We supply motion units to machine builders, who fit them into assembly and test machines. They keep asking for a small three-axis Cartesian robot that they can set on a machine bed, wire up and use, in place of a stack that they must align themselves. It picks up parts, moves them and puts them down, in a dry indoor shop with some falling dust.

Parts arrive from the right, so no leg may stand on the bed there. The bed is a flat plate that can be reached from below. The customer's cabinet has 230 V drives: 400 W for each level axis, and 200 W with a brake output for the vertical one. The customer fits his own vertical servo: 60 mm square flange, 50 mm spigot, four M4 on a 70 mm circle, shaft 11 × 30 mm. We deliver the two level servos. No cable may hang loose between moving parts. Guides must be greased without taking the load off.

| Need | Target or limit |
|---|---|
| Payload | 5 kg, centre of mass up to 60 mm in front of the tool face |
| Travel | 250 × 200 mm level, 100 mm vertical |
| Speed | 500 mm/s level, 200 mm/s vertical |
| Acceleration, level | 5 m/s² |
| Repeatability | ±0.02 mm |
| Space swept, cables included | 950 × 700 mm, 450 mm high without the vertical servo |
| Mass without the vertical servo | 26 kg at most |
| Power off | the payload stays up |
| Protection | IP20 |
| Volume | 300 a year |

# The design

**What 5 kg does at full reach**

The bed must stay free to the right, so a portal with a leg on each side is out. I build a cantilever. X lies on the bed, Y crosses it and reaches out to the right, and Z stands in front of Y.

I put the Z slide at 5 kg and everything that X moves at 20 kg, payload included. At full Y travel, Z and payload (10 kg) hang 230 mm to the right of the X screw: 98 N × 0.23 m = 22.6 N m of roll. They also hang forward of the X carriage, which gives 12.8 N m of pitch. With the X rails 72 mm apart and the blocks 57 mm apart, these loads put 157 + 112 + 49 = about 320 N on the worst block at rest. The overhang of Y itself adds some 4 N m of roll, or 30 N. On Y the same load gives 13 N m across rails 54 mm apart, or 120 N a block. Braking X at 5 m/s² adds at most 25 N m of pitch (20 kg, 0.25 m up) and 13.5 N m of yaw, or 340 N. The blocks are rated at 7.8 kN on X and 3.7 kN on Y, so their size follows from room and stiffness.

**Y on its side, Z left open**

Y could lie flat on the X carriage, but then an angle bracket would have to sit between Y and Z and travel with Y. I turn Y on its side instead. The bracket then rides on X only, and Z bolts straight to the Y carriage.

Z could be a third covered module. One built like Y is 70 mm deep, while an open slide brings the tool face to 58 mm, so the load hangs closer. The price is rails open to dust.

Z has one size 15 block on each rail. A second pair would lengthen the slide by 61 mm and take the height from 397 to 458 mm, over the limit. The payload's moment is 49 N × 92 mm = 4.5 N m, or 2.3 N m a block, against about 100 N m rated.

**Screws, and why a 10 mm lead**

X needs 20 kg × 5 m/s² = 100 N plus friction. A belt on a 20 mm pulley gets 1.27 N m / 0.010 m = 127 N from a 400 W servo. That leaves almost nothing without a reducer, and belt stretch enters the position. A ball screw with 10 mm lead gives 1.27 × 2π × 0.9 / 0.010 = 718 N, and 2,160 N at peak torque. At 3,000 rpm it runs at 500 mm/s; a 5 mm lead would reach only 250.

The 100 N asks 0.18 N m. I allow another 0.3 N m to spin up screw, coupling and rotor, which is still well under 1.27. Z has a 5 mm lead, so 3,000 rpm gives 250 mm/s, and the 59 N of table and payload asks about 0.05 N m. All nuts are preloaded.

Motors sit in line with their screws through jaw couplings. Folding them alongside would shorten the modules but put a belt into each axis, and the length fits without it.

**One drive end for three axes**

Each screw is held by a matched pair of 7000 angular-contact bearings, a spacer and an M10 × 1 locknut. The far end runs in a 608 bearing whose outer ring floats, so the screw can grow. On X and Y the pair sits in a milled seat, screwed to the base with four M4 and placed by two 4 mm dowels. One dowel alone would see 2,160 N / 12.6 mm² = 171 N/mm² at peak thrust. The soft ISO 2338 pins can yield at about 140, so hardened ISO 8734 pins must replace them.

The Z coupling sits in a housing with a window that frees the whole clamp screw, so the customer can tighten his hub with the motor on.

**Two guide sizes**

X takes size 15 rails with four blocks. Y has only 83 mm between its walls. There a block 34 mm wide and 24 mm high would run into the ball nut, so Y has size 12 miniature guides, 13 mm high. Each rail lies against a milled shoulder. A boss under each carriage bears on the blocks of one rail and clears the other by 0.5 mm, which squares the carriage without pinching it.

**Extruded bodies, milled joints**

The bases, covers and carriages of X and Y have constant sections, so they are extruded in 6063, sawn, and skimmed only where rails, bearing seats, blocks and loads sit. Milling the X base from a 135 × 48 mm bar would cut away more than half of it. End plates, bearing seats, the Z pieces and the angle bracket (a 15.5 mm plate, a 14 mm upright and two 12 mm gussets) are 6061, milled, with dowels where position matters. Chain supports and flags are laser-cut and bent steel. Y's roof is a flat 2 mm aluminium sheet, laser-cut. It stands on four 25 mm spacers, the same as those under Y's far bumpers, and clears the sensors by 11 mm.

**Stops beyond the stroke**

Slot sensors trip 1.5 mm past each end of the X and Y strokes. Polyurethane bumpers stand 7 to 10 mm past the same ends. Z has a home sensor, and bumpers 112 mm of travel apart.

**Cables across two moving axes**

Two chains, 18 × 48 mm inside, carry the leads: 27 links at 70 mm radius on X, and 20 links at 38 mm on Y. Cables in the Y chain are 5 mm at most, so they bend at 38 / 5 = 7.6 diameters. A tray carries the lower run of the Y chain, and steel straps hold the ends that would otherwise hang in the air. The motors and sensors of Y and Z unplug at sockets on the X chain arm and behind Z. Power, encoder and sensor plugs differ in width and height, so they cannot be swapped.

**Putting it together and greasing it**

Rails go down first, then blocks, carriage, bearing seat and screw. The tail plate is tightened after the nut, with the carriage run up to it, so that the bearing finds the screw's line. Y is dowelled to the upright and Z to the Y carriage. Chains follow, and the covers and Y's roof go on at the end. For greasing, two M3 screws come out and the cover slides off over the tail plate, under the load. On Y the roof comes off too: four M4 screws come out, and it draws out the same way. That needs about half a metre free beyond the module.

**Against the brief**

- Payload: met for drives and guides by the loads above. Stiffness is to be tested.
- Travel: met, 250 × 200 mm level. Z has 112 mm between its bumpers, so 100 mm leaves 6 mm at each end.
- Speed: met, 500 mm/s level, and 250 mm/s vertical with a 3,000 rpm servo.
- Acceleration: met, about 0.5 N m plus friction against 1.27 N m rated.
- Repeatability: to be tested, after a warm-up: the X screw grows up to 4.5 µm per kelvin.
- Space: met. With both chains rolled out it sweeps about 833 × 635 mm, and is 397 mm high.
- Mass: not shown. About 24 kg is an estimate, only 8% under the limit, so the parts must be weighed.
- Power off: met only with the customer's brake servo, which must hold 59 N × 5 mm / 2π = 0.05 N m. The nut's drag is not meant for the payload; the empty table needs 0.008 N m of it, which the maker must confirm.
- Supply and vertical servo interface: met, with 230 V servos, and on Z a 50 mm bore, four M4 on 70 mm and an 11 mm hub.
- IP20: to be tested on motors, plugs and sensors. The slides miss it: their side slots are about 16 mm high, and Z is open. Falling dust is kept off the X and Y guides, but not off Z, which still needs a cover. One slot of Y faces up and would let dust in, so a sheet roof covers it and reaches 8 mm past its front edge. The manual must call for an interlocked guard round the robot, because a finger can reach moving parts in the slots and on Z. It isn't in the model: the machine builder must be asked to make it, and until he agrees the miss stays open.
- Free bed: met, no leg stands to the right, and eight M6 from below hold the X base. Over the first 38 mm of Y travel the tool's middle is still above the X module, which leaves 162 mm over the bed; the buyer must say if that will do.
- Cables: met on X and Y, where all that cross run in a chain. A gripper's line would cross Z, which has no chain yet; the buyer must say what his tool needs.
- Greasing under load: met.
- Volume: the processes suit 300 a year.

Three more weak spots stay open. The Y base is an open channel and twists under the overhung load: 13 N m × 170 mm / (26,000 N/mm² × 30,000 mm⁴) = 2.8 mrad, or about 0.4 mm at the tool face, 128 mm in front of the base's back, if nothing restrains its warping. The sag repeats only under the same load, and the tool's path is not straight to that figure. If the buyer can't allow that, the Y base needs a closed section. At the far end of X and Y the chain's upper run is used up, and its last link tilts in a pivoting bracket; more links must be tried. On the Z table only 1 mm of metal stands outside the outer screw heads; the table must get wider.

design.py (build123d, millimetres) builds the pieces and their assembly, and ends with product, the parts list, where each made piece names the folder of its shop programs. Its other words: bodies: what moves as one, the first standing still; joins: how the copies of a body hold; joints: a tree, each at 0 in the pose drawn; stops: copies that meet at the end of a range; loops: pins that close a linkage; couples: gears, screws, belts and cables; cables: drawn only; order: each copy with the way it comes from, and how far; show: about six seconds of the product at work; stands: false if it is held, hung or bolted down; mounted: what a wall, door or bench holds; yearly: how many are made in a year; spec: the ratings, loads, sizes and flows of such a product; drives: what moves each axis; tools: tool points with their payload; unit: two parts of one bought reducer or screw. Part 1 of 3:

FILE: design.py
"""Three-axis Cartesian robot: two covered ball-screw modules, an open upright slide and two cable chains."""
import math
from types import SimpleNamespace

from build123d import *


# Each module is drawn in a frame of its own: x along the travel from the motor end, y across, z up from its base.
UP, DOWN, AHEAD, BACK, LEFT, RIGHT = (0, 0, 1), (0, 0, -1), (1, 0, 0), (-1, 0, 0), (0, 1, 0), (0, -1, 0)
SIDES = (1, -1)

# Screws and pins
PITCH = {3: 0.5, 4: 0.7, 5: 0.8, 6: 1.0}
CLEARANCE = {3: 3.4, 4: 4.5, 5: 5.5, 6: 6.6}
COUNTERBORE = {3: 6.5, 4: 8, 5: 9.5, 6: 11}
CAP_HEAD = {3: (5.5, 2.5), 4: (7, 3), 5: (8.5, 4), 6: (10, 5)}  # ISO 4762: head, key
BUTTON_HEAD = {3: (5.7, 1.65, 2), 4: (7.6, 2.2, 2.5), 5: (9.5, 2.75, 3)}  # ISO 7380: head, height, key
SUNK_HEAD = 6.72  # ISO 10642 M3
DRILL_POINT = 140
LEAD_IN = 0.5
DOWEL_D, DOWEL_DRILL, DOWEL_LENGTH, DOWEL_DEPTH = 4, 3.9, 12, 6.5
DOWEL_SLOT = 1.5  # the piece that goes over two dowels has a hole and a slot, so much longer than wide
INSIDE_R = 3.5  # corners left by the cutter

# Servo, 60 mm flange: spigot 50, four M4 on a circle of 70
MOTOR_SQUARE, MOTOR_LENGTH, MOTOR_FLANGE, MOTOR_SEAM = 60, 120, 6, 98
MOTOR_SPIGOT, MOTOR_CIRCLE, MOTOR_SHAFT_D, MOTOR_SHAFT = 50, 70, 14, 30
MOTOR_BOLT = MOTOR_CIRCLE / 2 * math.sqrt(0.5)
POWER_OUTLET, ENCODER_OUTLET = (-89, 16, 18, 9), (10 - MOTOR_LENGTH, 20, 10, 3.5)  # middle, length, width, height: a box, and a low rib on the rear cap
MOTOR_TORQUE, MOTOR_PEAK, MOTOR_RPM, SCREW_EFFICIENCY = 1.27, 3.82, 3000, 0.9

# Drive end, the same on all axes, measured from the motor's face
COUPLING_AT, COUPLING_D, COUPLING_LENGTH, HUB = 16, 30, 35, 11
CLAMP_OFFSET, CLAMP_SEAT = 10.7, 3.5
LOCKNUT_AT, LOCKNUT_LENGTH = 52, 8  # ZM10, locked by two radial set screws
SPACER_AT, SPACER_D, SPACER_BORE, SPACER_LENGTH, SPACER_CHAMFER = LOCKNUT_AT + LOCKNUT_LENGTH, 14.5, 10.05, 5, 0.3
BEARING_AT, BEARING_BORE, BEARING_D, BEARING_WIDTH = SPACER_AT + SPACER_LENGTH, 10, 26, 8  # sealed 7000, matched back to back: the locknut closes their ground offset
PAIR_END = BEARING_AT + 2 * BEARING_WIDTH
SHOULDER_D = 22  # bears on the outer rings only
NIP = 0.3  # the pair stands this far out of its seat, so that the screws clamp its outer rings
TAIL_BORE, TAIL_D, TAIL_WIDTH = 8, 22, 7  # 608
TAIL_POCKET = [(TAIL_D, TAIL_WIDTH + 1), (17, TAIL_WIDTH + 3)]  # the outer ring floats
SCREW_D, SCREW_END_D, BALL_D = 16, 8, 3.2
SCREW_FLATS, SCREW_FLATS_LENGTH = 13, 7  # at the tail, for the spanner that holds against the locknut
SCREW_WAY = 20

# Ball nuts to DIN 69051 form B, with an M6 grease port in the rim of the flange
NUT_D, NUT_FLANGE = 28, 10
NUT_BORE = NUT_D + 0.5  # the nut centres itself on the screw before it is bolted
DIN_NUT = SimpleNamespace(body=37, flange=48, flats=40, circle=38, bolt=5, thread=9.5, sink=0, port=22.5)  # SFS1610, by four of its six holes
# The blocks of Z leave no metal for M5 on that circle, so its SFS1605 is ordered with the flange trimmed and counterbored for four M4
SLIM_NUT = SimpleNamespace(body=28, flange=46, flats=36, circle=36, bolt=4, thread=8, sink=4.5, port=15)
NIPPLE_THREAD, NIPPLE_FLATS, NIPPLE_HEAD, NIPPLE_HEIGHT, NIPPLE_SPOT, PORT_THREAD = 5.5, 7, 6.5, 10, 0.5, 7  # DIN 71412 A M6

# Bearing seat of X and Y
SEAT_AXIS, SEAT_TOP, SEAT_HALF, SEAT_LENGTH = 28, 17, 30, 20
SEAT_FOOT_HALF, SEAT_FOOT = 24, 10
SEAT_BOLT, SEAT_FOOT_BOLT_AT, SEAT_SINK, SEAT_DOWEL = 17.5, 40, 6, 18.5
SEAT_PINS_AT, SEAT_PIN_SUNK = (24, 55), 1
SEAT_PIN_DEPTH = DOWEL_DEPTH + SEAT_PIN_SUNK
SEAT_FACE = PAIR_END - NIP
RIB_HALF, RIB = 11.5, 4
RETAINER, RETAINER_BOLT = 4, 11.5
BUMPER_D, BUMPER_STUD, BUMPER_SPREAD, BUMPER_RISE = 10, 6, 26, 13
BUMPER_SHORT, BUMPER_LONG = 8, 11
POST_SHORT, POST_LONG, POST_FLATS, POST_THREAD = 10, 25, 7, 7.5  # spacers under the far bumpers, which give 6 or more before the nut meets metal

# Profiled guides, to their catalogue sizes; the screws stop 0.5 or more short of the end of their shallow threads
GUIDE15 = SimpleNamespace(model="HGL15CA", rail_w=15, rail_h=15, pitch=60, bolt=4, sink=5.3, sink_d=7.5, height=24, gap=4.3,
                          width=34, steel=39.4, cap=9, seal=2, holes=26, thread=4, oil_hole=0,
                          pieces=("Block 15", "Block cap 15", "Block seal 15", "Grease nipple"))
GUIDE15_SHORT = SimpleNamespace(model="EGH15CA", rail_w=15, rail_h=12.5, pitch=60, bolt=4, sink=5.3, sink_d=7.5, height=24, gap=4.5,
                                width=34, steel=39.8, cap=7, seal=1.5, holes=26, thread=6, oil_hole=0,
                                pieces=("X block", "X block cap", "X block seal", "X block nipple"))
GUIDE12 = SimpleNamespace(model="MGN12H", rail_w=12, rail_h=8, pitch=25, bolt=3, sink=4.5, sink_d=6, height=13, gap=3,
                          width=27, steel=32.4, cap=5, seal=1.5, holes=20, thread=3.5, oil_hole=2,
                          pieces=("Block 12", "Block cap 12", "Block seal 12"))
BLOCK_NIPPLE = 5.3
BLOCK_GAP = 0.5  # the boss of a carriage bears on the blocks of the left rail, which squares it, and clears the others by this

# Covered modules
END_PLATE, PLATE_SINK, PLATE_LIFT = 12, 4.5, 0.5  # the end plates can be set without touching the bench
COVER_WALL, COVER_PORT, COVER_PORT_RISE, COVER_RIB, COVER_PIN_HOLE = 2.3, 16, 26.5, 3.5, 4.2  # screw ports under the cover
COVER_LINE, COVER_PLAY = 0.5, 0.2  # a fine groove runs along each edge of the crown
COVER_CAP, CAP_FOOT_RISE, CAP_BOLT_RISE = 3, 13, 18  # the end cap lies in a rebate of the tail plate
CARRIAGE_RISE = 21.5
SLOT_MOUTH, SLOT_LIP, SLOT_WIDTH, SLOT_DEPTH = 3.4, 1.6, 6.2, 4.6  # for DIN 562 M3 square nuts
BAND = 0.6
SEAT_SHOULDER = 2
X = SimpleNamespace(
    name="X", index=0, length=500, half=67.5, wall=48, inner=57, floor=12, slot=8, groove=39,
    cover_half=53.5, crown=40, top=75, eave=72.5, lip=64, arm=52, wing=(55.5, 66.5), wing_top=80,
    guide=GUIDE15_SHORT, rail=36, seat=16, rail_from=87, rail_length=400, rail_holes=7,
    carriage=114, carriage_at=163, block_at=28.5, block_sink=6.5, boss=22, void=(30, 43, 45, 56),
    wing_bolt=6, wing_holes=(-45, 0, 45), wing_dowel=25, ports=[(61, 19), (49, 8)],
    lead=10, nut=DIN_NUT, stroke=(-10, 240), flag_at=-20, sensor_side=-1, home=34,
    bumpers=(BUMPER_SHORT, BUMPER_LONG), post=POST_SHORT, post_at=(48, 47))
Y = SimpleNamespace(
    name="Y", index=1, length=458, half=50, wall=44, inner=41.5, floor=8, slot=7.5, groove=29,
    cover_half=39, crown=28, top=68, eave=65.5, lip=59.5, arm=46, wing=(40.5, 49.5), wing_top=70,
    guide=GUIDE12, rail=27, seat=6, rail_from=90, rail_length=325, rail_holes=13,
    carriage=100, carriage_at=192, block_at=24, block_sink=6.5, boss=16, void=(21, 32, 24, 42),
    wing_bolt=5, wing_holes=(-45, -18.5, 18.5, 45), wing_dowel=32, ports=[(45, 17), (7, 6)],
    lead=10, nut=DIN_NUT, stroke=(-40, 160), flag_at=5, sensor_side=1, home=48,
    bumpers=(BUMPER_LONG, BUMPER_LONG), post=POST_LONG, post_at=(35.5, 30))
for module in (X, Y):
    module.axis = module.floor + SEAT_AXIS
    module.tail = module.length - END_PLATE
    module.cap_at = module.length - COVER_CAP
    module.motor_face = 0
BENCH_ROW, BENCH_FIRST, BENCH_PITCH = 50, 70, 120  # M6 from below
ROOF_POSTS, ROOF_BACK = (50, 170, 290, 410), 8  # a flat sheet on spacers keeps falling dust out of Y's upper slot
EARTH_HEIGHT, EARTH_WASHER, Z_EARTH = 28, 0.6, (34, 35)

# Open Z slide
Z = SimpleNamespace(
    name="Z", index=2, length=260, half=51.5, axis=36, guide=GUIDE15, rail=33.5, seat=18, rail_from=14, rail_length=216,
    rail_holes=4, carriage=62, carriage_at=80.5, block_at=0, block_sink=7.5, boss=19.5, tail=240, motor_face=-54,
    lead=5, nut=SLIM_NUT, groove=13, sensor_side=-1, bumpers=(BUMPER_SHORT, BUMPER_LONG))
Z_FRONT, Z_HEAD, Z_FIRST_HOLE = 56, 13, 20  # the rails end clear of the head plate, so that it seats on the base alone
TOOL_FACE = Z_FRONT + 2  # a tool plate that overhangs the table passes over the end blocks
SPANNER_BORE, SPANNER_DEPTH, KEY_GROOVE, KEY_GROOVE_DEPTH = 24, 6.5, 6, 4  # for the locknut's socket, and the key of its set screws
Z_CHANNEL_HALF, Z_CHANNEL = 24, 14
Z_PORTS = [(45, 13), (27.5, 8)]
Z_BLOCK_HALF, Z_BLOCK_LENGTH, Z_BLOCK_BACK, Z_BLOCK_BOLT, Z_CORNER = 19, 24, 18.5, (15, 9), 3
Z_FOOT_HALF, Z_FOOT_TOP, Z_FOOT_BOLT = 34, 28, 28.5
Z_BUMPER, Z_SPARE_HOLE, Z_TAIL_HOLE = 13, 13, 15
HOUSING_HALF, HOUSING_DEPTH, HOUSING_HEIGHT, HOUSING_BORE = 26.5, 40, 40, 33
WINDOW_HALF, WINDOW_HEIGHT, HOUSING_BOLT = 17, 36, (22, 7.5)  # the whole clamp screw of the motor hub lies in the window
FLANGE, FLANGE_RECESS, FLANGE_BORE, FLANGE_SINK = -Z.motor_face - HOUSING_HEIGHT, 4, 36, 8.5
Z_SHAFT_D = 11
TABLE_HALF, TOOL_HOLES = Z.half, (25, 34.5)
Z_SENSOR_AT, Z_SPARE_SENSOR_AT, Z_FLAG_HEIGHT = 74, 134, 49

# Slot sensors (EE-SX672 pattern) and their flags
SENSOR_HOLES, SENSOR_EAR, SENSOR_OUT, SENSOR_HEAD, SENSOR_TAIL, SENSOR_GAP = 19, 2, 13.4, 15, 23, 5
SENSOR_BEYOND = 1.5  # the edge of the flag trips the limits this far outside the stroke
FLAG_SHEET, FLAG_HOLES, FLAG_LEG, FLAG_JOG, FLAG_OUT = 1, 9, 26, 8, 7
FLAG_RISE, FLAG_DROP, Z_FLAG_DROP, Z_FLAG_BLADE = 25.5, 18, 28.5, 14
FLAG_BLADE = 16  # it stays in a limit's beam until the bumpers are squeezed right down

# The stack, in the robot's frame
ADAPTER, ADAPTER_HALF, ADAPTER_FRONT, ADAPTER_BACK, ADAPTER_CORNER = 15.5, 75, 108, 242, 3
ADAPTER_TOP = X.wing_top + ADAPTER
Y_GAP = 0.5  # Y hangs on its dowels, clear of the adapter plate
Y_START, Y_BACK, Y_HEIGHT = -122, 176, ADAPTER_TOP + Y_GAP + Y.half
UPRIGHT, UPRIGHT_HALF, UPRIGHT_TOP = 14, 66, Y_HEIGHT + Y.half
UPRIGHT_HEIGHT = UPRIGHT_TOP - ADAPTER_TOP
UPRIGHT_BOLTS, UPRIGHT_DOWEL = (-38, 0, 38), 29
Y_BOLTS, Y_BOLT_ROW, Y_DOWEL, Y_DOWEL_SUNK = (-60, -20, 20, 60), 37.5, (30, 37.5), 2
Y_DOWEL_DEPTH = DOWEL_DEPTH - Y_DOWEL_SUNK
GUSSET, GUSSET_AT, GUSSET_LENGTH = 12, 48, 50
GUSSET_FRONT = Y_BACK + UPRIGHT
GUSSET_BOLTS, GUSSET_FOOT_BOLTS, GUSSET_ARM_BOLTS = (25, 75), (13, 38), ((20, 31), (44, 31))
GUSSET_ANCHOR_BOLTS = ((22, 77), (38, 77))
Z_MIDDLE, Z_BACK = Y_START + Y.carriage_at, Y_BACK - Y.wing_top
Z_TOP = 343
X.at = Location(Plane((0, 0, 0), x_dir=LEFT, z_dir=UP))
Y.at = Location(Plane((Y_START, Y_BACK, Y_HEIGHT), x_dir=AHEAD, z_dir=RIGHT))
Z.at = Location(Plane((Z_MIDDLE, Z_BACK, Z_TOP), x_dir=DOWN, z_dir=RIGHT))

# Cable chains, 18 x 48 inside, and the sheet that carries them
LINK_PITCH, LINK_HEIGHT, LINK_PIN, LINK_INSIDE, LINK_PLATE, LINK_HALF, LINK_BAR = 32, 24, 8, 24, 2.4, 29, 3
LINK_PLAY = 0.2
LUGS, LUG_REACH = 3, 6.5  # lugs on each pin run in notches of its eye, and stop the link straight and at its radius
NOTCH, LUG_PLAY = 75, 2  # degrees; the play is that of the moulding, at the lugs' flanks
LINK_BACK, LINK_TONGUE, LINK_FINGER, LINK_RECESS = (7, 28), (1, 14), (11, 15), 25  # the outer bar: its ends, and the tongue and fingers that close the gaps
SHEET, TRAY_SHEET, ARM_SHEET, PIN_HEIGHT = 2, 2.5, 4, 12.5
BRACKET_FROM, BRACKET_TO, BRACKET_EAR, BRACKET_HOLES, BRACKET_TIE = -35, -13, 10, (-21.5, 15.5), -29
BRACKET_WIDE, BRACKET_NARROW = 28.8, 26.2
TRAY_TOP, TRAY_FRONT, TRAY_BACK, TRAY_LIP, TRAY_END = UPRIGHT_TOP + TRAY_SHEET, 177, 253, 22, 338
TRAY_BOLTS = (-40, 0, 40)
# radius: the least that the lugs allow; rise: from the fixed to the moving end, two radii and the room that the loop needs to roll freely
X.chain = SimpleNamespace(links=27, radius=70, rise=150, moving_end=414, bar=24, free=(20, 26), bundle=(-18.3, 22.3),
                          at=Location(Plane((-98.5, -16, PIN_HEIGHT), x_dir=LEFT, z_dir=UP)))
Y.chain = SimpleNamespace(links=20, radius=38, rise=80, moving_end=383, bar=20, free=(15, 19), bundle=(-15.6, 10.8),
                          at=Location((-215, 220, TRAY_TOP + PIN_HEIGHT)))
for module in (X, Y):
    module.chain.end = module.chain.at * Pos(module.chain.moving_end, 0, module.chain.rise)
    module.chain.bend = 2 * math.degrees(math.asin(LINK_PITCH / 2 / module.chain.radius))
GUSSET_SIDE, STRAP_HALF, PAD_HALF = -GUSSET_AT - GUSSET / 2, 16, 23  # a strap widens to a pad under its chain bracket
ANCHOR_FOOT, ANCHOR_PLAY, ANCHOR_END = 164, 1, Y.chain.at.position.X + BRACKET_FROM - 1  # the strap under the Y chain's fixed end
X_ARM_TOP, Y_ARM_TOP = (m.chain.end.position.Z - PIN_HEIGHT for m in (X, Y))
X_ARM_FROM, X_ARM_WEB_END, X_ARM_SIDE, X_ARM_TAB = 246, 304, -143, (202, 113, 139)
Y_ARM_FROM, Y_ARM_SIDE, Y_ARM_FRONT, Y_ARM_BACK = Z_MIDDLE + Z.half, 154, 85, 223
Y_ARM_FOOT, Y_ARM_KNEE, Y_ARM_BOLTS = (109, 233), (140, 262), (241, 262)  # its web, on the side of the Z base
TIE_EYE, TIE_AT, TIE_WIDTH, TIE_STRAP, TIE_BUNDLE = 3, -23.5, 3.6, 1, 5.6
PLUG_LENGTH, PLUG_NOSE, SOCKET_EAR, SOCKET_SCREWS = 22, 8, 11, (-16, -6)
POWER, ENCODER, SENSOR = KINDS = range(3)
PLUGS = [(14, 9), (12, 11), (10, 13)]  # width and height by kind: the narrower is the taller, so that none enters another's socket
BASE_POWER_PLUG, BASE_SIGNAL_PLUG = (20, 20), (26, 17)
X_SOCKETS, Z_SOCKETS = [(x, 278) for x in (-133, -108, -85)], [(46, z) for z in (303, 278, 240)]  # by kind, on the X arm and the back of the Z base


# Hole patterns: a place is the middle of a hole's mouth, with its z pointing out of the face
def on(way, points):
    return [Location(Plane(origin=point, z_dir=way)) for point in points]


def sunk(places, depth):
    return [place * Pos(0, 0, -depth) for place in places]


def square(way, x, z, across, up=None):
    """Four places round a screw's axis, on a face across it."""
    return on(way, [(x, a * across, z + b * (up or across)) for a in SIDES for b in SIDES])


def rail_stations(m):
    first = Z_FIRST_HOLE if m is Z else m.rail_from + (m.rail_length - (m.rail_holes - 1) * m.guide.pitch) / 2
    return [first + k * m.guide.pitch for k in range(m.rail_holes)]


def rail_holes(m):
    return on(UP, [(x, side * m.rail, m.seat) for side in SIDES for x in rail_stations(m)])


def block_places(m):
    """Each guide block under the carriage, from the carriage's middle."""
    return [Pos(x, side * m.rail, m.seat) for side in SIDES for x in sorted({-m.block_at, m.block_at})]


def block_bolts(m):
    top, half = TOOL_FACE if m is Z else m.axis + CARRIAGE_RISE, m.guide.holes / 2
    return on(UP, [(p.position.X + a * half, p.position.Y + b * half, top) for p in block_places(m) for a in SIDES for b in SIDES])


def boss_half(m):
    """From the screw's axis to the inner sides of the blocks."""
    return m.rail - m.guide.width / 2


def nut_bolts(m, x, z=0.0):
    return square(AHEAD, x, z, m.nut.circle / 2 * math.sqrt(0.5))


def grease_port(nut):
    """It leans toward the slot beside the cover."""
    return Rot(nut.port, 0, 0) * on(LEFT, [(NUT_FLANGE / 2, nut.flange / 2 - NIPPLE_SPOT, 0)])[0]


def port_holes(ports, way, x):
    return on(way, [(x, side * y, z) for y, z in ports for side in SIDES])


def cover_holes(m, way, x):
    return port_holes([(COVER_PORT, m.axis + COVER_PORT_RISE)], way, x)


def cap_holes(m, x):
    return port_holes([(COVER_PORT, m.axis + CAP_BOLT_RISE)], AHEAD, x)


def seat_pins(z):
    """They line the bearing seat up with the rails, and pass the thrust to the base."""
    return on(UP, [(x, side * SEAT_BOLT, z) for x, side in zip(SEAT_PINS_AT, SIDES)])


def seat_dowels(way, axis):
    """They centre the motor plate on the bearing seat."""
    return port_holes([(SEAT_DOWEL, axis - SEAT_AXIS + SEAT_FOOT / 2)], way, END_PLATE)


def wing_holes(m):
    return on(UP, [(x, side * sum(m.wing) / 2, m.wing_top) for side in SIDES for x in m.wing_holes])


def wing_dowels(m):
    return [(-side * m.wing_dowel, side * sum(m.wing) / 2, m.wing_top) for side in SIDES]


def side_place(m, x, y, z):
    """On the sensor side of a module, with y pointing away from it."""
    return Pos(x, m.sensor_side * y, z) * Rot(0, 0, 90 - 90 * m.sensor_side)


def flag_place(m):
    return side_place(m, 0, TABLE_HALF, Z_FLAG_HEIGHT) if m is Z else side_place(m, m.flag_at, m.wing[1], m.groove + FLAG_RISE)


def sensor_places(m):
    if m is Z:
        return [side_place(m, Z_SENSOR_AT, m.half, m.groove)]
    near, far = m.stroke[0] - SENSOR_BEYOND - FLAG_BLADE / 2, m.stroke[1] + SENSOR_BEYOND + FLAG_BLADE / 2
    return [side_place(m, m.carriage_at + m.flag_at + x, m.half, m.groove) for x in (near, near + m.home, far)]


def pair(place, spacing, out=0.0):
    """The two screws of a flag or sensor."""
    return [place * hole for hole in on(LEFT, [(side * spacing / 2, out, 0) for side in SIDES])]


def seat_bolts(z_foot, z_top):
    return [on(UP, [(x, side * SEAT_BOLT, z) for side in SIDES]) for x, z in ((SEAT_FOOT_BOLT_AT, z_foot), (PAIR_END - SEAT_LENGTH / 2, z_top))]


def bumper_holes(way, x, z):
    return port_holes([(BUMPER_SPREAD, z + BUMPER_RISE)], way, x)


def post_holes(m):
    return port_holes([m.post_at], BACK, m.tail)


def roof_holes():
    """For the spacers under Y's roof, in the band of its upper side and between its sensors."""
    return on(LEFT, [(x, Y.half - BAND, (Y.slot + Y.groove) / 2) for x in ROOF_POSTS])


def z_bumper_holes(way, x):
    return port_holes([(Z_BUMPER, Z.axis - Z_BUMPER)], way, x)


def z_mount_holes():
    """Where the Z base is bolted to the wings of the Y carriage."""
    row, (_, _, inner, outer) = sum(Y.wing) / 2, Y.wing_holes
    middle = Z_TOP - Y_HEIGHT
    return [on(UP, [(x, side * y, z) for side in SIDES]) for x, y, z in ((middle - row, inner, Z_CHANNEL), (middle + row, outer, Z.seat))]


def z_foot_holes(z):
    return on(UP, [((Z.tail + Z.length) / 2, side * Z_FOOT_BOLT, z) for side in SIDES])


def housing_dowels(way, x):
    return port_holes([(HOUSING_BOLT[0], Z.axis)], way, x)


def slot_place(dowels):
    """The second of two dowel holes, with its x pointing at the first."""
    first, second = dowels
    return Location(Plane(second.position, x_dir=first.position - second.position, z_dir=second.z_axis.direction))


def seen_from(frame, places):
    """Places of the robot's frame, in a module's own."""
    return [frame.inverse() * place for place in places]


def flipped(places):
    return [place * Rot(180, 0, 0) for place in places]


def bracket_holes(place, z=SHEET):
    """Two for the bracket, and the middle one for the cable tie."""
    return [place * Pos(x, y, z - PIN_HEIGHT) for x, y in (*[(BRACKET_HOLES[0], side * BRACKET_HOLES[1]) for side in SIDES], (BRACKET_TIE, 0))]


def carried(m):
    return m.at * Pos(m.carriage_at, 0, 0)


UPRIGHT_MIDDLE = Y_BACK + UPRIGHT / 2
ADAPTER_BOLTS = [carried(X) * p * Pos(0, 0, ADAPTER) for p in wing_holes(X)]
ADAPTER_DOWELS = [carried(X) * p for p in on(UP, wing_dowels(X))]
UPRIGHT_HOLES = on(DOWN, [(x, UPRIGHT_MIDDLE, X.wing_top) for x in UPRIGHT_BOLTS])
UPRIGHT_DOWELS = on(UP, [(side * UPRIGHT_DOWEL, UPRIGHT_MIDDLE, ADAPTER_TOP) for side in SIDES])
GUSSET_PLACES = [Pos(side * GUSSET_AT, GUSSET_FRONT, ADAPTER_TOP) for side in SIDES]
GUSSET_FRONT_HOLES = on(RIGHT, [(0, 0, z) for z in GUSSET_BOLTS])
GUSSET_FOOT_HOLES = on(DOWN, [(0, y, 0) for y in GUSSET_FOOT_BOLTS])
GUSSET_ARM_HOLES, GUSSET_ANCHOR_HOLES = (on(BACK, [(-GUSSET / 2, y, z) for y, z in bolts]) for bolts in (GUSSET_ARM_BOLTS, GUSSET_ANCHOR_BOLTS))
Y_MOUNT_HOLES = on(LEFT, [(x, GUSSET_FRONT, Y_HEIGHT + side * Y_BOLT_ROW) for x in Y_BOLTS for side in SIDES])
Y_MOUNT_DOWELS = on(RIGHT, [(side * Y_DOWEL[0], Y_BACK, Y_HEIGHT + Y_DOWEL[1]) for side in SIDES])
Z_MOUNT_DOWELS = [carried(Y) * p for p in on(UP, wing_dowels(Y))]
Y_BASE_DOWELS, Z_BASE_DOWELS = seen_from(Y.at, flipped(Y_MOUNT_DOWELS)), seen_from(Z.at, flipped(Z_MOUNT_DOWELS))
TRAY_HOLES = on(UP, [(x, UPRIGHT_MIDDLE, UPRIGHT_TOP) for x in TRAY_BOLTS])
X_ARM_HOLES, ANCHOR_HOLES = ([GUSSET_PLACES[1] * p for p in pattern] for pattern in (GUSSET_ARM_HOLES, GUSSET_ANCHOR_HOLES))
Y_ARM_HOLES = on(AHEAD, [(Y_ARM_FROM, Z_BACK - Z.seat / 2, z) for z in Y_ARM_BOLTS])
EARTH_HOLES = [*[Location(Plane((END_PLATE / 2, -m.half, EARTH_HEIGHT), x_dir=BACK, z_dir=RIGHT)) for m in (X, Y)], Location(Plane((*Z_EARTH, 0), x_dir=RIGHT, z_dir=DOWN))]
X_SOCKET_PLACES = [Pos(x, y, X_ARM_TOP) * Rot(0, 0, -90) for x, y in X_SOCKETS]
Z_SOCKET_PLACES = [Location(Plane((x, Z_BACK, z), x_dir=BACK, z_dir=LEFT)) for x, z in Z_SOCKETS]
SOCKET_HOLES = [Pos(x, SOCKET_EAR, 0) for x in SOCKET_SCREWS]
X_SOCKET_HOLES, Z_SOCKET_HOLES = ([place * hole for place in places for hole in SOCKET_HOLES] for places in (X_SOCKET_PLACES, Z_SOCKET_PLACES))


# Features
def outline(points, plane=Plane.XY):
    """A sketch through corners (a, b) or (a, b, radius)."""
    with BuildSketch(plane) as sketch:
        Polygon(*[p[:2] for p in points], align=None)
        for radius in sorted({p[2] for p in points if len(p) > 2}):
            corners = [Vector(p[:2]) for p in points if p[2:] == (radius,)]
            fillet([v for v in sketch.vertices() if any((Vector(v) - c).length < 1e-6 for c in corners)], radius)
    return sketch.sketch


def mirrored(half):
    return [*half, *[(-a, *rest) for a, *rest in reversed(half)]]


def bevelled(half, z0, z1, back=0.0, front=0.0):
    """Half a rectangle with chamfered corners."""
    return [*([(half - back, z0), (half, z0 + back)] if back else [(half, z0)]),
            *([(half, z1 - front), (half - front, z1)] if front else [(half, z1)])]


def prism(half, start, end, mode=Mode.ADD):
    """A symmetric section, drawn along the travel."""
    extrude(outline(mirrored(half), Plane.YZ.offset(start)), end - start, dir=AHEAD, mode=mode)


def turned(profile):
    """A body of revolution about x, through (x, diameter)."""
    revolve(outline([(x, d / 2) for x, d in profile]), Axis.X)


def holes(places, profile):
    """Round holes through (diameter, depth)."""
    corners = [(0, 0, 0), *[(d / 2, 0, -depth) for d, depth in profile], *([(0, 0, -profile[-1][1])] if profile[-1][0] else [])]
    cutter = Solid.revolve(Face(Wire.make_polygon(corners)), 360, Axis.Z)
    add([cutter.moved(place) for place in places], mode=Mode.SUBTRACT)


def drill_point(d, depth):
    return [(d, depth), (0, depth + d / 2 / math.tan(math.radians(DRILL_POINT / 2)))]


def drilled(places, d, depth):
    holes(places, [(d, 0), (d, depth)])


def tapped(places, size, depth):
    """A blind thread, drilled three pitches deeper."""
    core = size - PITCH[size]
    holes(places, [(size, 0), (size, depth), (core, depth), *drill_point(core, depth + 3 * PITCH[size])])


def counterbored(places, size, sink, depth, d=None):
    d = d or COUNTERBORE[size]
    holes(places, [(d, 0), (d, sink), (CLEARANCE[size], sink), (CLEARANCE[size], depth)])


def dowel_holes(places, depth=DOWEL_DEPTH):
    holes(places, [(DOWEL_D + 2 * LEAD_IN, 0), (DOWEL_D, LEAD_IN), (DOWEL_D, depth), (DOWEL_DRILL, depth), *drill_point(DOWEL_DRILL, depth + 0.6)])


def hole_and_slot(dowels, depth=DOWEL_DEPTH):
    """The hole places the piece, and the slot squares it."""
    dowel_holes(dowels[:1], depth)
    inward = Plane(slot_place(dowels) * Rot(180, 0, 0))
    for width, amount, taper in ((DOWEL_D, depth, 0), (DOWEL_D + 2 * LEAD_IN, LEAD_IN, 45)):
        with BuildSketch(inward) as slot:
            SlotCenterToCenter(DOWEL_SLOT, width)
        extrude(slot.sketch, amount, taper=taper, mode=Mode.SUBTRACT)


def bored(way, point, steps):
    """A stepped bore, (diameter, depth) for each step, with a lead-in."""
    profile, start = [(steps[0][0] + 2 * LEAD_IN, 0)], LEAD_IN
    for d, depth in steps:
        profile += [(d, start), (d, depth)]
        start = depth
    holes(on(way, [point]), profile)


def nut_seat(m, *beyond):
    bored(AHEAD, (m.carriage / 2, 0, m.axis), [(NUT_BORE, m.nut.body + 1), *beyond])
    tapped(nut_bolts(m, m.carriage / 2, m.axis), m.nut.bolt, m.nut.thread)


def lugged(first, width, play=0.0):
    """A chain's pin with its lugs, each from the angle first on; with play, the eye with its notches."""
    with BuildSketch() as sketch:
        for k in range(LUGS):
            Polygon((0, 0), *[Vector(LINK_HEIGHT, 0).rotate(Axis.Z, first + k * 360 / LUGS + turn) for turn in (0, width)], align=None)
        Circle(LUG_REACH + play, mode=Mode.INTERSECT)
        Circle(LINK_PIN / 2 + play)
    return sketch.sketch


def chain_eye():
    return lugged(-NOTCH / 2, NOTCH, LINK_PLAY)


def fold(plane, centre, quarter, thickness, length):
    """A right-angle bend with an inside radius of one thickness."""
    with BuildSketch(plane) as ring:
        with Locations(centre):
            Circle(2 * thickness)
            Circle(thickness, mode=Mode.SUBTRACT)
            Rectangle(2 * thickness, 2 * thickness, align=[Align.MIN if q > 0 else Align.MAX for q in quarter], mode=Mode.INTERSECT)
    extrude(ring.sketch, length, dir=plane.z_dir)


# Pieces of the covered modules
def base_section(m, stock=0.0):
    """The extruded channel; stock is left on the rail seats and on the floor beside the rib."""
    def t_slot(z):
        lip, floor = m.half - SLOT_LIP, m.half - SLOT_DEPTH
        lower = [(m.half, -SLOT_MOUTH / 2), (lip, -SLOT_MOUTH / 2), (lip, -SLOT_WIDTH / 2), (floor, -SLOT_WIDTH / 2)]
        return [*[(y, z + dz, 0.4) for y, dz in lower], *[(y, z - dz, 0.4) for y, dz in reversed(lower)]]

    band = [(m.half, m.slot + 5), (m.half - BAND, m.slot + 6), (m.half - BAND, m.groove - 6), (m.half, m.groove - 5)]
    shoulder, edge, ridge = m.rail - m.guide.rail_w / 2, m.rail + m.guide.rail_w / 2 + 1, m.seat + SEAT_SHOULDER
    seat = [(edge, m.floor), (edge, m.seat + stock), (shoulder + stock, m.seat + stock), (shoulder + stock, max(ridge, m.floor + stock))]
    if ridge > m.floor:
        seat += [(shoulder - 3, ridge, 0.5), (shoulder - 3, m.floor + stock)]
    half = [(m.half, 0, 1), *t_slot(m.slot), *band, *t_slot(m.groove), (m.half, m.wall, 2), (m.inner, m.wall, 1),
            (m.inner, m.floor, 0.5), *seat, (RIB_HALF, m.floor + stock), (RIB_HALF, m.floor + RIB, 1)]
    with BuildSketch(Plane.YZ.offset(END_PLATE)) as section:
        add(outline(mirrored(half)))
        if m is X:
            with Locations((0, (m.floor + RIB) / 2)):
                RectangleRounded(16, 8, 2, mode=Mode.SUBTRACT)
    return section.sketch


def base(m, mounts, size, dowels=()):
    with BuildPart() as piece:
        extrude(base_section(m), m.tail - END_PLATE, dir=AHEAD)
        drilled(rail_holes(m), m.guide.bolt, m.seat)
        drilled(sum(seat_bolts(m.floor, m.floor), []), 4, m.floor)
        dowel_holes(seat_pins(m.floor), DOWEL_DEPTH - SEAT_PIN_SUNK)
        drilled(mounts, size, m.floor)
        for way, x in ((BACK, END_PLATE), (AHEAD, m.tail)):
            tapped(port_holes(m.ports, way, x), 4, 10)
        if dowels:
            hole_and_slot(dowels, Y_DOWEL_DEPTH)
        if m is Y:
            drilled(roof_holes(), 4, Y.half - Y.inner)
    return piece.part


def make_x_base():
    return base(X, on(DOWN, [(BENCH_FIRST + k * BENCH_PITCH, side * BENCH_ROW, 0) for k in range(4) for side in SIDES]), 6)


def make_y_base():
    return base(Y, seen_from(Y.at, sunk(Y_MOUNT_HOLES, UPRIGHT)), 5, Y_BASE_DOWELS)


def roof(m):
    return [(m.cover_half, m.eave, 2), (m.crown, m.top)]


def cover_section(m):
    under, port = m.top - COVER_WALL, m.axis + COVER_PORT_RISE
    inner, outer = COVER_PORT - COVER_RIB, COVER_PORT + COVER_RIB
    rib = [(inner, under, 1), (inner, port - COVER_RIB, 2), (outer, port - COVER_RIB, 2), (outer, under, 1)]
    line = [(m.crown - COVER_LINE, m.top - COVER_LINE), (m.crown - 2 * COVER_LINE, m.top)]
    skirt = [(m.crown, under), (m.cover_half - COVER_WALL, m.eave - 2, 0.5), (m.cover_half - COVER_WALL, m.lip, 1), (m.cover_half, m.lip, 1)]
    return outline(mirrored([*rib, *skirt, *roof(m), *line]), Plane.YZ.offset(END_PLATE))


def cover(m):
    """Hangs on two pins and on its cap. With the cap's two lower screws out it slides off over the tail plate, under the load."""
    with BuildPart() as piece:
        extrude(cover_section(m), m.cap_at - END_PLATE, dir=AHEAD)
        holes(cover_holes(m, BACK, END_PLATE), [(COVER_PIN_HOLE + 2 * LEAD_IN, 0), (COVER_PIN_HOLE, LEAD_IN), *drill_point(COVER_PIN_HOLE, DOWEL_DEPTH)])
        tapped(cover_holes(m, AHEAD, m.cap_at), 3, 9)
    return piece.part


def make_x_cover():
    return cover(X)


def make_y_cover():
    return cover(Y)


def cover_cap(m):
    with BuildPart() as piece:
        prism([(m.cover_half, m.axis + CAP_FOOT_RISE + COVER_PLAY, 1), *roof(m)], m.cap_at, m.length)
        drilled(cover_holes(m, AHEAD, m.length) + cap_holes(m, m.length), CLEARANCE[3], COVER_CAP)
    return piece.part


def make_x_cover_cap():
    return cover_cap(X)


def make_y_cover_cap():
    return cover_cap(Y)


def end_plate_outline(m, top):
    return [(m.half, PLATE_LIFT, 1), (m.half, m.wall, 2), (m.cover_half, m.wall, INSIDE_R), *top]


def motor_plate(m):
    with BuildPart() as piece:
        prism(end_plate_outline(m, roof(m)), 0, END_PLATE)
        bored(BACK, (0, 0, m.axis), [(MOTOR_SPIGOT, END_PLATE)])
        drilled(square(BACK, 0, m.axis, MOTOR_BOLT), 4, END_PLATE)
        counterbored(port_holes(m.ports, BACK, 0), 4, PLATE_SINK, END_PLATE)
        hole_and_slot(seat_dowels(AHEAD, m.axis))
        dowel_holes(cover_holes(m, AHEAD, END_PLATE))
        tapped([EARTH_HOLES[m.index]], 5, 9)
    return piece.part


def make_x_motor_plate():
    return motor_plate(X)


def make_y_motor_plate():
    return motor_plate(Y)


def tail_plate(m):
    """Its bearing is its pilot: it is tightened with the carriage run up to it. It ends below the ribs of the cover."""
    with BuildPart() as piece:
        prism(end_plate_outline(m, [(m.cover_half, m.axis + COVER_PORT_RISE - COVER_RIB - COVER_PLAY, 1)]), m.tail, m.length)
        prism(bevelled(m.half, m.axis + CAP_FOOT_RISE, m.top), m.cap_at, m.length, Mode.SUBTRACT)
        bored(BACK, (m.tail, 0, m.axis), TAIL_POCKET)
        counterbored(port_holes(m.ports, AHEAD, m.length), 4, PLATE_SINK, END_PLATE)
        drilled(cap_holes(m, m.cap_at), 3, END_PLATE - COVER_CAP)
        tapped(post_holes(m), 4, BUMPER_STUD + 1.2)
    return piece.part


def make_x_tail_plate():
    return tail_plate(X)


def make_y_tail_plate():
    return tail_plate(Y)


def carriage_section(m, stock=0.0):
    """The winged extrusion; stock is left on the block seats, the left side of the boss and the tops of the wings."""
    under, top, side = m.seat + m.guide.height - stock, m.axis + CARRIAGE_RISE, m.rail + m.guide.width / 2
    left, right = boss_half(m) + stock, BLOCK_GAP - boss_half(m)
    boss = [(right, under), (right, m.boss, 1), (left, m.boss, 1), (left, under)]
    half = [(side, under, 0.5), (side, m.arm, 1), (m.wing[1], m.arm, 1), (m.wing[1], m.wing_top + stock),
            (m.wing[0], m.wing_top + stock), (m.wing[0], top, 0.5)]
    y0, y1, z0, z1 = m.void
    with BuildSketch(Plane.YZ.offset(-m.carriage / 2)) as section:
        add(outline([*boss, *mirrored(half)]))
        with Locations(*[(side * (y0 + y1) / 2, (z0 + z1) / 2) for side in SIDES]):
            RectangleRounded(y1 - y0, z1 - z0, 3, mode=Mode.SUBTRACT)
        with Locations((0, m.axis)):
            Circle(SCREW_WAY / 2, mode=Mode.SUBTRACT)
    return section.sketch


def carriage(m):
    with BuildPart() as piece:
        extrude(carriage_section(m), m.carriage, dir=AHEAD)
        nut_seat(m)
        counterbored(block_bolts(m), m.guide.bolt, m.block_sink, m.axis + CARRIAGE_RISE - m.seat - m.guide.height)
        tapped(wing_holes(m), m.wing_bolt, 2 * m.wing_bolt + 1)
        dowel_holes(on(UP, wing_dowels(m)))
        tapped(pair(flag_place(m), FLAG_HOLES), 3, 6)
    return piece.part


def make_x_carriage():
    return carriage(X)


def make_y_carriage():
    return carriage(Y)


def make_bearing_seat():
    """Straddles the rib of the base; z = 0 is the screw's axis."""
    front, floor = PAIR_END - SEAT_LENGTH, -SEAT_AXIS
    foot = [(RIB_HALF + 0.2, floor + RIB + 0.5), (RIB_HALF + 0.2, floor), (SEAT_FOOT_HALF, floor)]
    with BuildPart() as piece:
        prism([*foot, (SEAT_FOOT_HALF, floor + SEAT_FOOT)], END_PLATE, front)
        prism([*foot, (SEAT_FOOT_HALF, floor + SEAT_FOOT), (SEAT_HALF, floor + SEAT_FOOT), (SEAT_HALF, SEAT_TOP)], front, SEAT_FACE)
        bored(AHEAD, (SEAT_FACE, 0, 0), [(BEARING_D, SEAT_FACE - BEARING_AT), (SHOULDER_D, SEAT_FACE - front)])
        through_foot, through_top = seat_bolts(floor + SEAT_FOOT, SEAT_TOP)
        drilled(through_foot, CLEARANCE[4], SEAT_FOOT)
        hole_and_slot(flipped(seat_pins(floor)), SEAT_PIN_DEPTH)
        counterbored(through_top, 4, SEAT_SINK, SEAT_AXIS + SEAT_TOP)
        tapped(square(AHEAD, SEAT_FACE, 0, RETAINER_BOLT), 3, 7)
        tapped(bumper_holes(AHEAD, SEAT_FACE, 0), 4, BUMPER_STUD + 1.2)
        dowel_holes(seat_dowels(BACK, 0))
    return piece.part


def make_bearing_retainer():
    with BuildPart() as piece:
        with BuildSketch():
            RectangleRounded(2 * SEAT_TOP, 2 * SEAT_TOP, 4)
            Circle(SHOULDER_D / 2, mode=Mode.SUBTRACT)
        extrude(amount=RETAINER)
        with Locations((0, 0, RETAINER)), GridLocations(2 * RETAINER_BOLT, 2 * RETAINER_BOLT, 2, 2):
            CounterSinkHole(CLEARANCE[3] / 2, SUNK_HEAD / 2, counter_sink_angle=90)
    return piece.part


def make_bearing_spacer():
    with BuildPart() as piece:
        Cylinder(SPACER_D / 2, SPACER_LENGTH, align=(Align.CENTER, Align.CENTER, Align.MIN))
        Hole(SPACER_BORE / 2)
        chamfer(piece.edges().filter_by(GeomType.CIRCLE), SPACER_CHAMFER)
    return piece.part


# Pieces of the Z slide
def z_end_outline(half, back):
    return bevelled(half, back, Z_FRONT, front=Z_CORNER)


def make_z_base():
    shoulder = Z.rail - Z.guide.rail_w / 2
    upper, lower = z_mount_holes()
    with BuildPart() as piece:
        prism([(Z.half, 0), (Z.half, Z.seat), (Z_CHANNEL_HALF, Z.seat), (Z_CHANNEL_HALF, Z_CHANNEL)], Z_HEAD, Z.length)
        with Locations(*[(Z.rail_from, side * (shoulder + Z_CHANNEL_HALF) / 2, Z.seat) for side in SIDES]):
            Box(Z.rail_length, shoulder - Z_CHANNEL_HALF, SEAT_SHOULDER, align=(Align.MIN, Align.CENTER, Align.MIN))
        tapped(rail_holes(Z), 4, 11.5)
        tapped(z_foot_holes(Z.seat), 4, 11.5)
        counterbored(upper, 5, 5.5, Z_CHANNEL)
        counterbored(lower, 5, 5.5 + Z.seat - Z_CHANNEL, Z.seat)
        hole_and_slot(Z_BASE_DOWELS)
        tapped(seen_from(Z.at, Y_ARM_HOLES), 4, 9)
        tapped(seen_from(Z.at, Z_SOCKET_HOLES), 3, 7)
        tapped(port_holes(Z_PORTS, BACK, Z_HEAD), 4, 10)
        tapped([EARTH_HOLES[Z.index]], 5, 8)
        for x in (Z_SENSOR_AT, Z_SPARE_SENSOR_AT):
            tapped(pair(side_place(Z, x, Z.half, Z.groove), SENSOR_HOLES), 3, 5.5)
    return piece.part


def make_z_head_plate():
    """Its bearing is its pilot: it is tightened with the table run up to it."""
    with BuildPart() as piece:
        prism(z_end_outline(Z.half, 0), 0, Z_HEAD)
        bored(AHEAD, (Z_HEAD, 0, Z.axis), [(BEARING_D, Z_HEAD - Z.motor_face - BEARING_AT), (SHOULDER_D, Z_HEAD)])
        bored(BACK, (0, 0, Z.axis), [(SPANNER_BORE, SPANNER_DEPTH)])
        prism(bevelled(KEY_GROOVE / 2, 0, Z.axis), 0, KEY_GROOVE_DEPTH, Mode.SUBTRACT)
        counterbored(port_holes(Z_PORTS, BACK, 0) + square(BACK, 0, Z.axis, *Z_BLOCK_BOLT), 4, PLATE_SINK, Z_HEAD)
        drilled(square(BACK, 0, Z.axis, *HOUSING_BOLT), 4, Z_HEAD)
        dowel_holes(housing_dowels(BACK, 0))
        tapped(on(UP, [(Z_HEAD / 2, Z_SPARE_HOLE / 2, Z_FRONT)]) + on(RIGHT, [(Z_HEAD / 2, -Z.half, Z_FRONT - 10)]), 3, 5)
    return piece.part


def make_z_bearing_block():
    start, end = Z_HEAD + NIP, Z_HEAD + Z_BLOCK_LENGTH
    with BuildPart() as piece:
        prism(z_end_outline(Z_BLOCK_HALF, Z_BLOCK_BACK), start, end)
        bored(BACK, (start, 0, Z.axis), [(BEARING_D, Z.motor_face + PAIR_END - start), (SHOULDER_D, end - start)])
        tapped(square(BACK, start, Z.axis, *Z_BLOCK_BOLT), 4, 9)
        tapped(z_bumper_holes(AHEAD, end), 4, BUMPER_STUD + 1.2)
        tapped(on(UP, [(Z_HEAD + Z_BLOCK_LENGTH / 2, side * Z_SPARE_HOLE, Z_FRONT) for side in SIDES]), 3, 5)
    return piece.part


def make_z_tail_block():
    tongue = Z_CHANNEL_HALF - 0.05
    foot = [(tongue, Z_CHANNEL + 0.5), (tongue, Z.seat), (Z_FOOT_HALF, Z.seat), (Z_FOOT_HALF, Z_FOOT_TOP), (Z_BLOCK_HALF, Z_FOOT_TOP)]
    with BuildPart() as piece:
        prism([*foot, *z_end_outline(Z_BLOCK_HALF, Z_FOOT_TOP)[1:]], Z.tail, Z.length)
        bored(BACK, (Z.tail, 0, Z.axis), TAIL_POCKET)
        counterbored(z_foot_holes(Z_FOOT_TOP), 4, PLATE_SINK, Z_FOOT_TOP - Z.seat)
        tapped(z_bumper_holes(BACK, Z.tail), 4, BUMPER_STUD + 1.2)
        tapped(port_holes([(Z_TAIL_HOLE, Z.axis)], BACK, Z.tail), 3, 5)
        tapped(on(UP, [(Z.length - 7, side * Z_SPARE_HOLE, Z_FRONT) for side in SIDES]), 3, 5)
    return piece.part


def make_coupling_housing():
    with BuildPart() as piece:
        prism(bevelled(HOUSING_HALF, Z_FRONT - HOUSING_DEPTH, Z_FRONT, Z_CORNER, Z_CORNER), -HOUSING_HEIGHT, 0)
        Box(WINDOW_HEIGHT, 2 * WINDOW_HALF, Z_FRONT, align=(Align.MAX, Align.CENTER, Align.MIN), mode=Mode.SUBTRACT)
        bored(BACK, (-HOUSING_HEIGHT, 0, Z.axis), [(HOUSING_BORE, HOUSING_HEIGHT)])
        drilled(square(BACK, -HOUSING_HEIGHT, Z.axis, *HOUSING_BOLT), CLEARANCE[4], HOUSING_HEIGHT)
        dowel_holes(housing_dowels(BACK, -HOUSING_HEIGHT))
        hole_and_slot(housing_dowels(AHEAD, 0))
    return piece.part


def make_z_motor_flange():
    """Takes a 60 mm servo: spigot 50, four M4 on a circle of 70."""
    half = MOTOR_SQUARE / 2
    with BuildPart() as piece:
        prism(bevelled(half, Z.axis - half, Z.axis + half, 2, 2), Z.motor_face, -HOUSING_HEIGHT)
        bored(BACK, (Z.motor_face, 0, Z.axis), [(MOTOR_SPIGOT, FLANGE_RECESS), (FLANGE_BORE, FLANGE)])
        drilled(square(BACK, Z.motor_face, Z.axis, MOTOR_BOLT), 4, FLANGE)
        counterbored(square(BACK, Z.motor_face, Z.axis, *HOUSING_BOLT), 4, FLANGE_SINK, FLANGE)
        hole_and_slot(housing_dowels(AHEAD, -HOUSING_HEIGHT))
    return piece.part


def make_z_table():
    under, end = Z.seat + Z.guide.height, Z.carriage / 2
    left, right = boss_half(Z), BLOCK_GAP - boss_half(Z)
    boss = [(right, under), (right, Z.boss), (left, Z.boss), (left, under)]
    with BuildPart() as piece:
        extrude(outline([*boss, *mirrored(bevelled(TABLE_HALF, under, TOOL_FACE))], Plane.YZ.offset(-end)), Z.carriage, dir=AHEAD)
        nut_seat(Z, (SCREW_WAY, Z.carriage))
        counterbored(block_bolts(Z), 4, Z.block_sink, TOOL_FACE - under)
        drilled(on(UP, [(k * TOOL_HOLES[0], side * TOOL_HOLES[1], TOOL_FACE) for k in (-1, 0, 1) for side in SIDES]), 5, TOOL_FACE - under)
        tapped(pair(flag_place(Z), FLAG_HOLES), 3, 6)
    return piece.part


# The angle bracket between X and Y
def make_adapter_plate():
    with BuildPart() as piece:
        plan = mirrored(bevelled(ADAPTER_HALF, ADAPTER_FRONT, ADAPTER_BACK, ADAPTER_CORNER, ADAPTER_CORNER))
        extrude(outline(plan, Plane.XY.offset(X.wing_top)), ADAPTER, dir=UP)
        counterbored(ADAPTER_BOLTS + UPRIGHT_HOLES, 6, 6.5, ADAPTER)
        counterbored(sunk([g * p for g in GUSSET_PLACES for p in GUSSET_FOOT_HOLES], -ADAPTER), 5, 5.5, ADAPTER)
        hole_and_slot(flipped(ADAPTER_DOWELS))
        dowel_holes(UPRIGHT_DOWELS)
    return piece.part


def make_upright():
    with BuildPart() as piece:
        with Locations((0, UPRIGHT_MIDDLE, ADAPTER_TOP)):
            Box(2 * UPRIGHT_HALF, UPRIGHT, UPRIGHT_HEIGHT, align=(Align.CENTER, Align.CENTER, Align.MIN))
        counterbored(Y_MOUNT_HOLES + sunk([g * p for g in GUSSET_PLACES for p in GUSSET_FRONT_HOLES], -UPRIGHT), 5, 5.5, UPRIGHT)
        tapped(sunk(UPRIGHT_HOLES, ADAPTER), 6, 13)
        tapped(TRAY_HOLES, 4, 8)
        dowel_holes(Y_MOUNT_DOWELS, DOWEL_DEPTH + Y_DOWEL_SUNK)
        hole_and_slot(flipped(UPRIGHT_DOWELS))
    return piece.part


def make_gusset():
    with BuildPart() as piece:
        Box(GUSSET, GUSSET_LENGTH, UPRIGHT_HEIGHT, align=(Align.CENTER, Align.MIN, Align.MIN))
        tapped(GUSSET_FRONT_HOLES + GUSSET_FOOT_HOLES, 5, 11.5)
        drilled(GUSSET_ARM_HOLES + GUSSET_ANCHOR_HOLES, 4, GUSSET)
    return piece.part

# Sheet metal
def flag(drop, blade):
    t, jog = FLAG_SHEET, -FLAG_JOG
    across = Plane.YZ.offset(-blade / 2)
    with BuildPart() as piece:
        leg = [(blade / 2, jog + 2 * t), (blade / 2, jog + 3 * t), (FLAG_LEG / 2, jog + 3 * t, 1), (FLAG_LEG / 2, 4.5, 1)]
        extrude(outline(mirrored(leg), Plane.XZ), t, dir=LEFT)
        fold(across, (2 * t, jog + 2 * t), (-1, -1), t, blade)
        with Locations((0, 2 * t, jog)):
            Box(blade, FLAG_OUT - 3 * t, t, align=(Align.CENTER, Align.MIN, Align.MIN))
        fold(across, (FLAG_OUT - t, jog - t), (1, 1), t, blade)
        extrude(outline(mirrored([(blade / 2, -drop, 1), (blade / 2, jog - t)]), Plane.XZ.offset(-FLAG_OUT)), t, dir=LEFT)
        drilled(pair(Pos(), FLAG_HOLES, t), CLEARANCE[3], t)
    return piece.part


def make_flag():
    return flag(FLAG_DROP, FLAG_BLADE)


def make_z_flag():
    return flag(Z_FLAG_DROP, Z_FLAG_BLADE)


def make_y_roof():
    """Reaches as far forward as the cover, just behind the Z base. With its screws out it draws out over the tail plate."""
    under = Y.half - BAND + Y.post
    with BuildPart() as piece:
        plan = [(0, ROOF_BACK, 3), (Y.length, ROOF_BACK, 3), (Y.length, Y.top, 3), (0, Y.top, 3)]
        extrude(outline(plan, Plane.XZ.offset(-under)), SHEET, dir=LEFT)
        drilled(sunk(roof_holes(), -Y.post - SHEET), CLEARANCE[4], SHEET)
    return piece.part


def chain_bracket(half, eye):
    """The origin lies on the chain's last pin."""
    t, floor = SHEET, -PIN_HEIGHT
    with BuildPart() as piece:
        with Locations((BRACKET_FROM, 0, floor)):
            Box(BRACKET_TO - BRACKET_FROM, 2 * (half - 2 * t), t, align=(Align.MIN, Align.CENTER, Align.MIN))
        with BuildSketch() as ear:
            with BuildLine():
                root = Polyline((BRACKET_FROM, floor + 3 * t), (BRACKET_FROM, floor + 2 * t), (BRACKET_TO, floor + 2 * t))
                upper, lower = (Vector(BRACKET_EAR, 0).rotate(Axis.Z, math.degrees(math.atan2(p.Y, p.X) + turn * math.acos(BRACKET_EAR / p.length)))
                                for p, turn in ((root @ 0, -1), (root @ 1, 1)))
                Line(root @ 1, lower)
                ThreePointArc(lower, (BRACKET_EAR, 0), upper)
                Line(upper, root @ 0)
            make_face()
            add(eye, mode=Mode.SUBTRACT)
        piece.pending_faces.clear()
        for side in SIDES:
            fold(Plane.YZ.offset(BRACKET_FROM), (side * (half - 2 * t), floor + 2 * t), (side, -1), t, BRACKET_TO - BRACKET_FROM)
            extrude(Plane.XZ.offset(side * half) * ear.sketch, t, dir=(0, side, 0))
        drilled(bracket_holes(Pos()), CLEARANCE[4], t)
    return piece.part


def make_wide_chain_bracket():
    return chain_bracket(BRACKET_WIDE, chain_eye())


def make_narrow_chain_bracket():
    """A pivoting bracket, for the moving end: its eyes are plain."""
    return chain_bracket(BRACKET_NARROW, Circle(LINK_PIN / 2 + LINK_PLAY))


def make_chain_tray():
    """An angle from the upright to the far end of Y, notched for the anchor."""
    t, start, middle = TRAY_SHEET, -UPRIGHT_HALF, Y.chain.at.position.Y
    edge, notch, half = TRAY_BACK - 2 * t, GUSSET_SIDE + ANCHOR_PLAY, STRAP_HALF + ANCHOR_PLAY
    with BuildPart() as piece:
        floor = [(start, TRAY_FRONT, 2), (TRAY_END, TRAY_FRONT, 2), (TRAY_END, edge), (start, edge),
                 (start, middle + half, 2), (notch, middle + half, 2), (notch, middle - half, 2), (start, middle - half, 2)]
        extrude(outline(floor, Plane.XY.offset(UPRIGHT_TOP)), t, dir=UP)
        fold(Plane.YZ.offset(start), (edge, TRAY_TOP + t), (1, -1), t, TRAY_END - start)
        lip = [(start, TRAY_TOP + t), (TRAY_END, TRAY_TOP + t), (TRAY_END, TRAY_TOP + TRAY_LIP, 2), (start, TRAY_TOP + TRAY_LIP, 2)]
        extrude(outline(lip, Plane.XZ.offset(-TRAY_BACK)), t, dir=RIGHT)
        drilled(sunk(TRAY_HOLES, -t), CLEARANCE[4], t)
    return piece.part


def make_y_chain_anchor():
    """A strap, narrower than the chain and level with the tray, that holds the fixed end from the gusset."""
    t, start = ARM_SHEET, Y.chain.at.position
    edge, root, pad, front, back = GUSSET_SIDE - 2 * t, TRAY_TOP - 2 * t, start.X + BRACKET_TO, start.Y - STRAP_HALF, start.Y + STRAP_HALF
    with BuildPart() as piece:
        web = [(front, ANCHOR_FOOT, 3), (back, ANCHOR_FOOT, 3), (back, root), (front, root)]
        extrude(outline(web, Plane.YZ.offset(GUSSET_SIDE)), t, dir=BACK)
        fold(Plane.XZ.offset(-back), (edge, root), (1, 1), t, 2 * STRAP_HALF)
        half = [(STRAP_HALF, edge), (STRAP_HALF, start.X, 5), (PAD_HALF, pad, 5), (PAD_HALF, ANCHOR_END, 3)]
        extrude(outline([(x, start.Y + y, *r) for y, x, *r in mirrored(half)], Plane.XY.offset(TRAY_TOP)), t, dir=DOWN)
        drilled(sunk(ANCHOR_HOLES, -t) + bracket_holes(Y.chain.at, 0), CLEARANCE[4], t)
    return piece.part


def make_x_chain_arm():
    t, web, end = ARM_SHEET, GUSSET_SIDE, X.chain.end.position
    (tab, tab_foot, tab_top), edge, root = X_ARM_TAB, web - 2 * ARM_SHEET, X_ARM_TOP - 2 * ARM_SHEET
    with BuildPart() as piece:
        side = [(tab, tab_foot, 3), (X_ARM_FROM, tab_foot), (X_ARM_WEB_END, root - 14, 3), (X_ARM_WEB_END, root), (X_ARM_FROM, root),
                (X_ARM_FROM, tab_top, 3), (tab, tab_top, 3)]
        extrude(outline(side, Plane.YZ.offset(web)), t, dir=BACK)
        fold(Plane.XZ.offset(-X_ARM_WEB_END), (edge, root), (1, 1), t, X_ARM_WEB_END - X_ARM_FROM)
        neck = [(STRAP_HALF, X_ARM_WEB_END + 10, 5), (STRAP_HALF, end.Y + BRACKET_FROM - 8, 5), (PAD_HALF, end.Y + BRACKET_FROM + 5, 5), (PAD_HALF, end.Y + BRACKET_TO, 2)]
        shelf = [(edge, X_ARM_FROM), (edge, X_ARM_WEB_END), *[(end.X + x, *rest) for x, *rest in mirrored(neck)], (X_ARM_SIDE, X_ARM_WEB_END, 3), (X_ARM_SIDE, X_ARM_FROM, 3)]
        extrude(outline(shelf, Plane.XY.offset(X_ARM_TOP)), t, dir=DOWN)
        drilled(sunk(X_ARM_HOLES, -t) + bracket_holes(X.chain.end, 0), CLEARANCE[4], t)
        drilled(X_SOCKET_HOLES, 3, t)
    return piece.part


def make_y_chain_arm():
    """A narrow angle from the side of the Z base back to the chain's moving end."""
    t, end = TRAY_SHEET, Y.chain.end.position
    edge, root, pad = Y_ARM_FROM + 2 * t, Y_ARM_TOP - 2 * t, end.X + BRACKET_FROM
    with BuildPart() as piece:
        web = [(Y_ARM_FRONT, Y_ARM_FOOT[1], 3), (*Y_ARM_FOOT, 3), (*Y_ARM_KNEE, 5), (Y_ARM_BACK, Y_ARM_KNEE[1], 3), (Y_ARM_BACK, root), (Y_ARM_FRONT, root)]
        extrude(outline(web, Plane.YZ.offset(Y_ARM_FROM)), t, dir=AHEAD)
        fold(Plane.XZ.offset(-Y_ARM_BACK), (edge, root), (-1, 1), t, Y_ARM_BACK - Y_ARM_FRONT)
        shelf = [(edge, Y_ARM_FRONT), (Y_ARM_SIDE, Y_ARM_FRONT, 1), (Y_ARM_SIDE, end.Y + PAD_HALF, 2), (pad + 2 * t, end.Y + PAD_HALF, 2),
                 (pad, Y_ARM_BACK, 2), (edge, Y_ARM_BACK)]
        extrude(outline(shelf, Plane.XY.offset(Y_ARM_TOP)), t, dir=DOWN)
        drilled(sunk(Y_ARM_HOLES, -t) + bracket_holes(Y.chain.end, 0), CLEARANCE[4], t)
    return piece.part


# Bought units
def make_servo():
    half, flat, relief = MOTOR_SQUARE / 2, 19, 20.5
    quarter = [(half, flat), (half - 1.5, relief), (relief, relief, 3.5), (relief, half - 1.5), (flat, half)]
    body = [*[(a, -b, *r) for a, b, *r in reversed(quarter)], *quarter]
    with BuildPart() as piece:
        prism(bevelled(half, -half, half, 2, 2), -MOTOR_FLANGE, 0)
        prism(body, -MOTOR_SEAM, -MOTOR_FLANGE)
        prism(body, -MOTOR_LENGTH, -MOTOR_SEAM - 0.6)
        prism([(a - 0.6, b - math.copysign(0.6, b), *r) for a, b, *r in body], -MOTOR_SEAM - 0.6, -MOTOR_SEAM)
        turned([(0, 0), (0, MOTOR_SPIGOT - 0.02), (2.5, MOTOR_SPIGOT - 0.02), (3, MOTOR_SPIGOT - 1), (3, 0)])
        for middle, length, width, height in (POWER_OUTLET, ENCODER_OUTLET):
            prism(bevelled(width / 2, half, half + height, front=1), middle - length / 2, middle + length / 2)
        drilled(square(AHEAD, 0, 0, MOTOR_BOLT), CLEARANCE[4], MOTOR_FLANGE)
        drilled(on(AHEAD, [(3, 0, 0)]), MOTOR_SHAFT_D + 0.1, MOTOR_SEAM + 3.1)
    return piece.part


def make_servo_rotor():
    with BuildPart() as piece:
        turned([(-MOTOR_SEAM, 0), (-MOTOR_SEAM, MOTOR_SHAFT_D), (MOTOR_SHAFT - 0.5, MOTOR_SHAFT_D), (MOTOR_SHAFT, MOTOR_SHAFT_D - 1), (MOTOR_SHAFT, 0)])
    return piece.part


def sectors(count, inner, width, start, length, first):
    with BuildSketch(Plane.YZ.offset(start)) as claws:
        for k in range(count):
            angles = [math.radians(first + k * 360 / count + side * width / 2) for side in (-1, 1)]
            Polygon((0, 0), *[(COUPLING_D * math.cos(a), COUPLING_D * math.sin(a)) for a in angles], align=None)
        Circle(COUPLING_D / 2, mode=Mode.INTERSECT)
        Circle(inner, mode=Mode.SUBTRACT)
    extrude(claws.sketch, length, dir=AHEAD)


CLAMP_SCREW = on(LEFT, [(HUB / 2, CLAMP_SEAT, CLAMP_OFFSET)])[0]
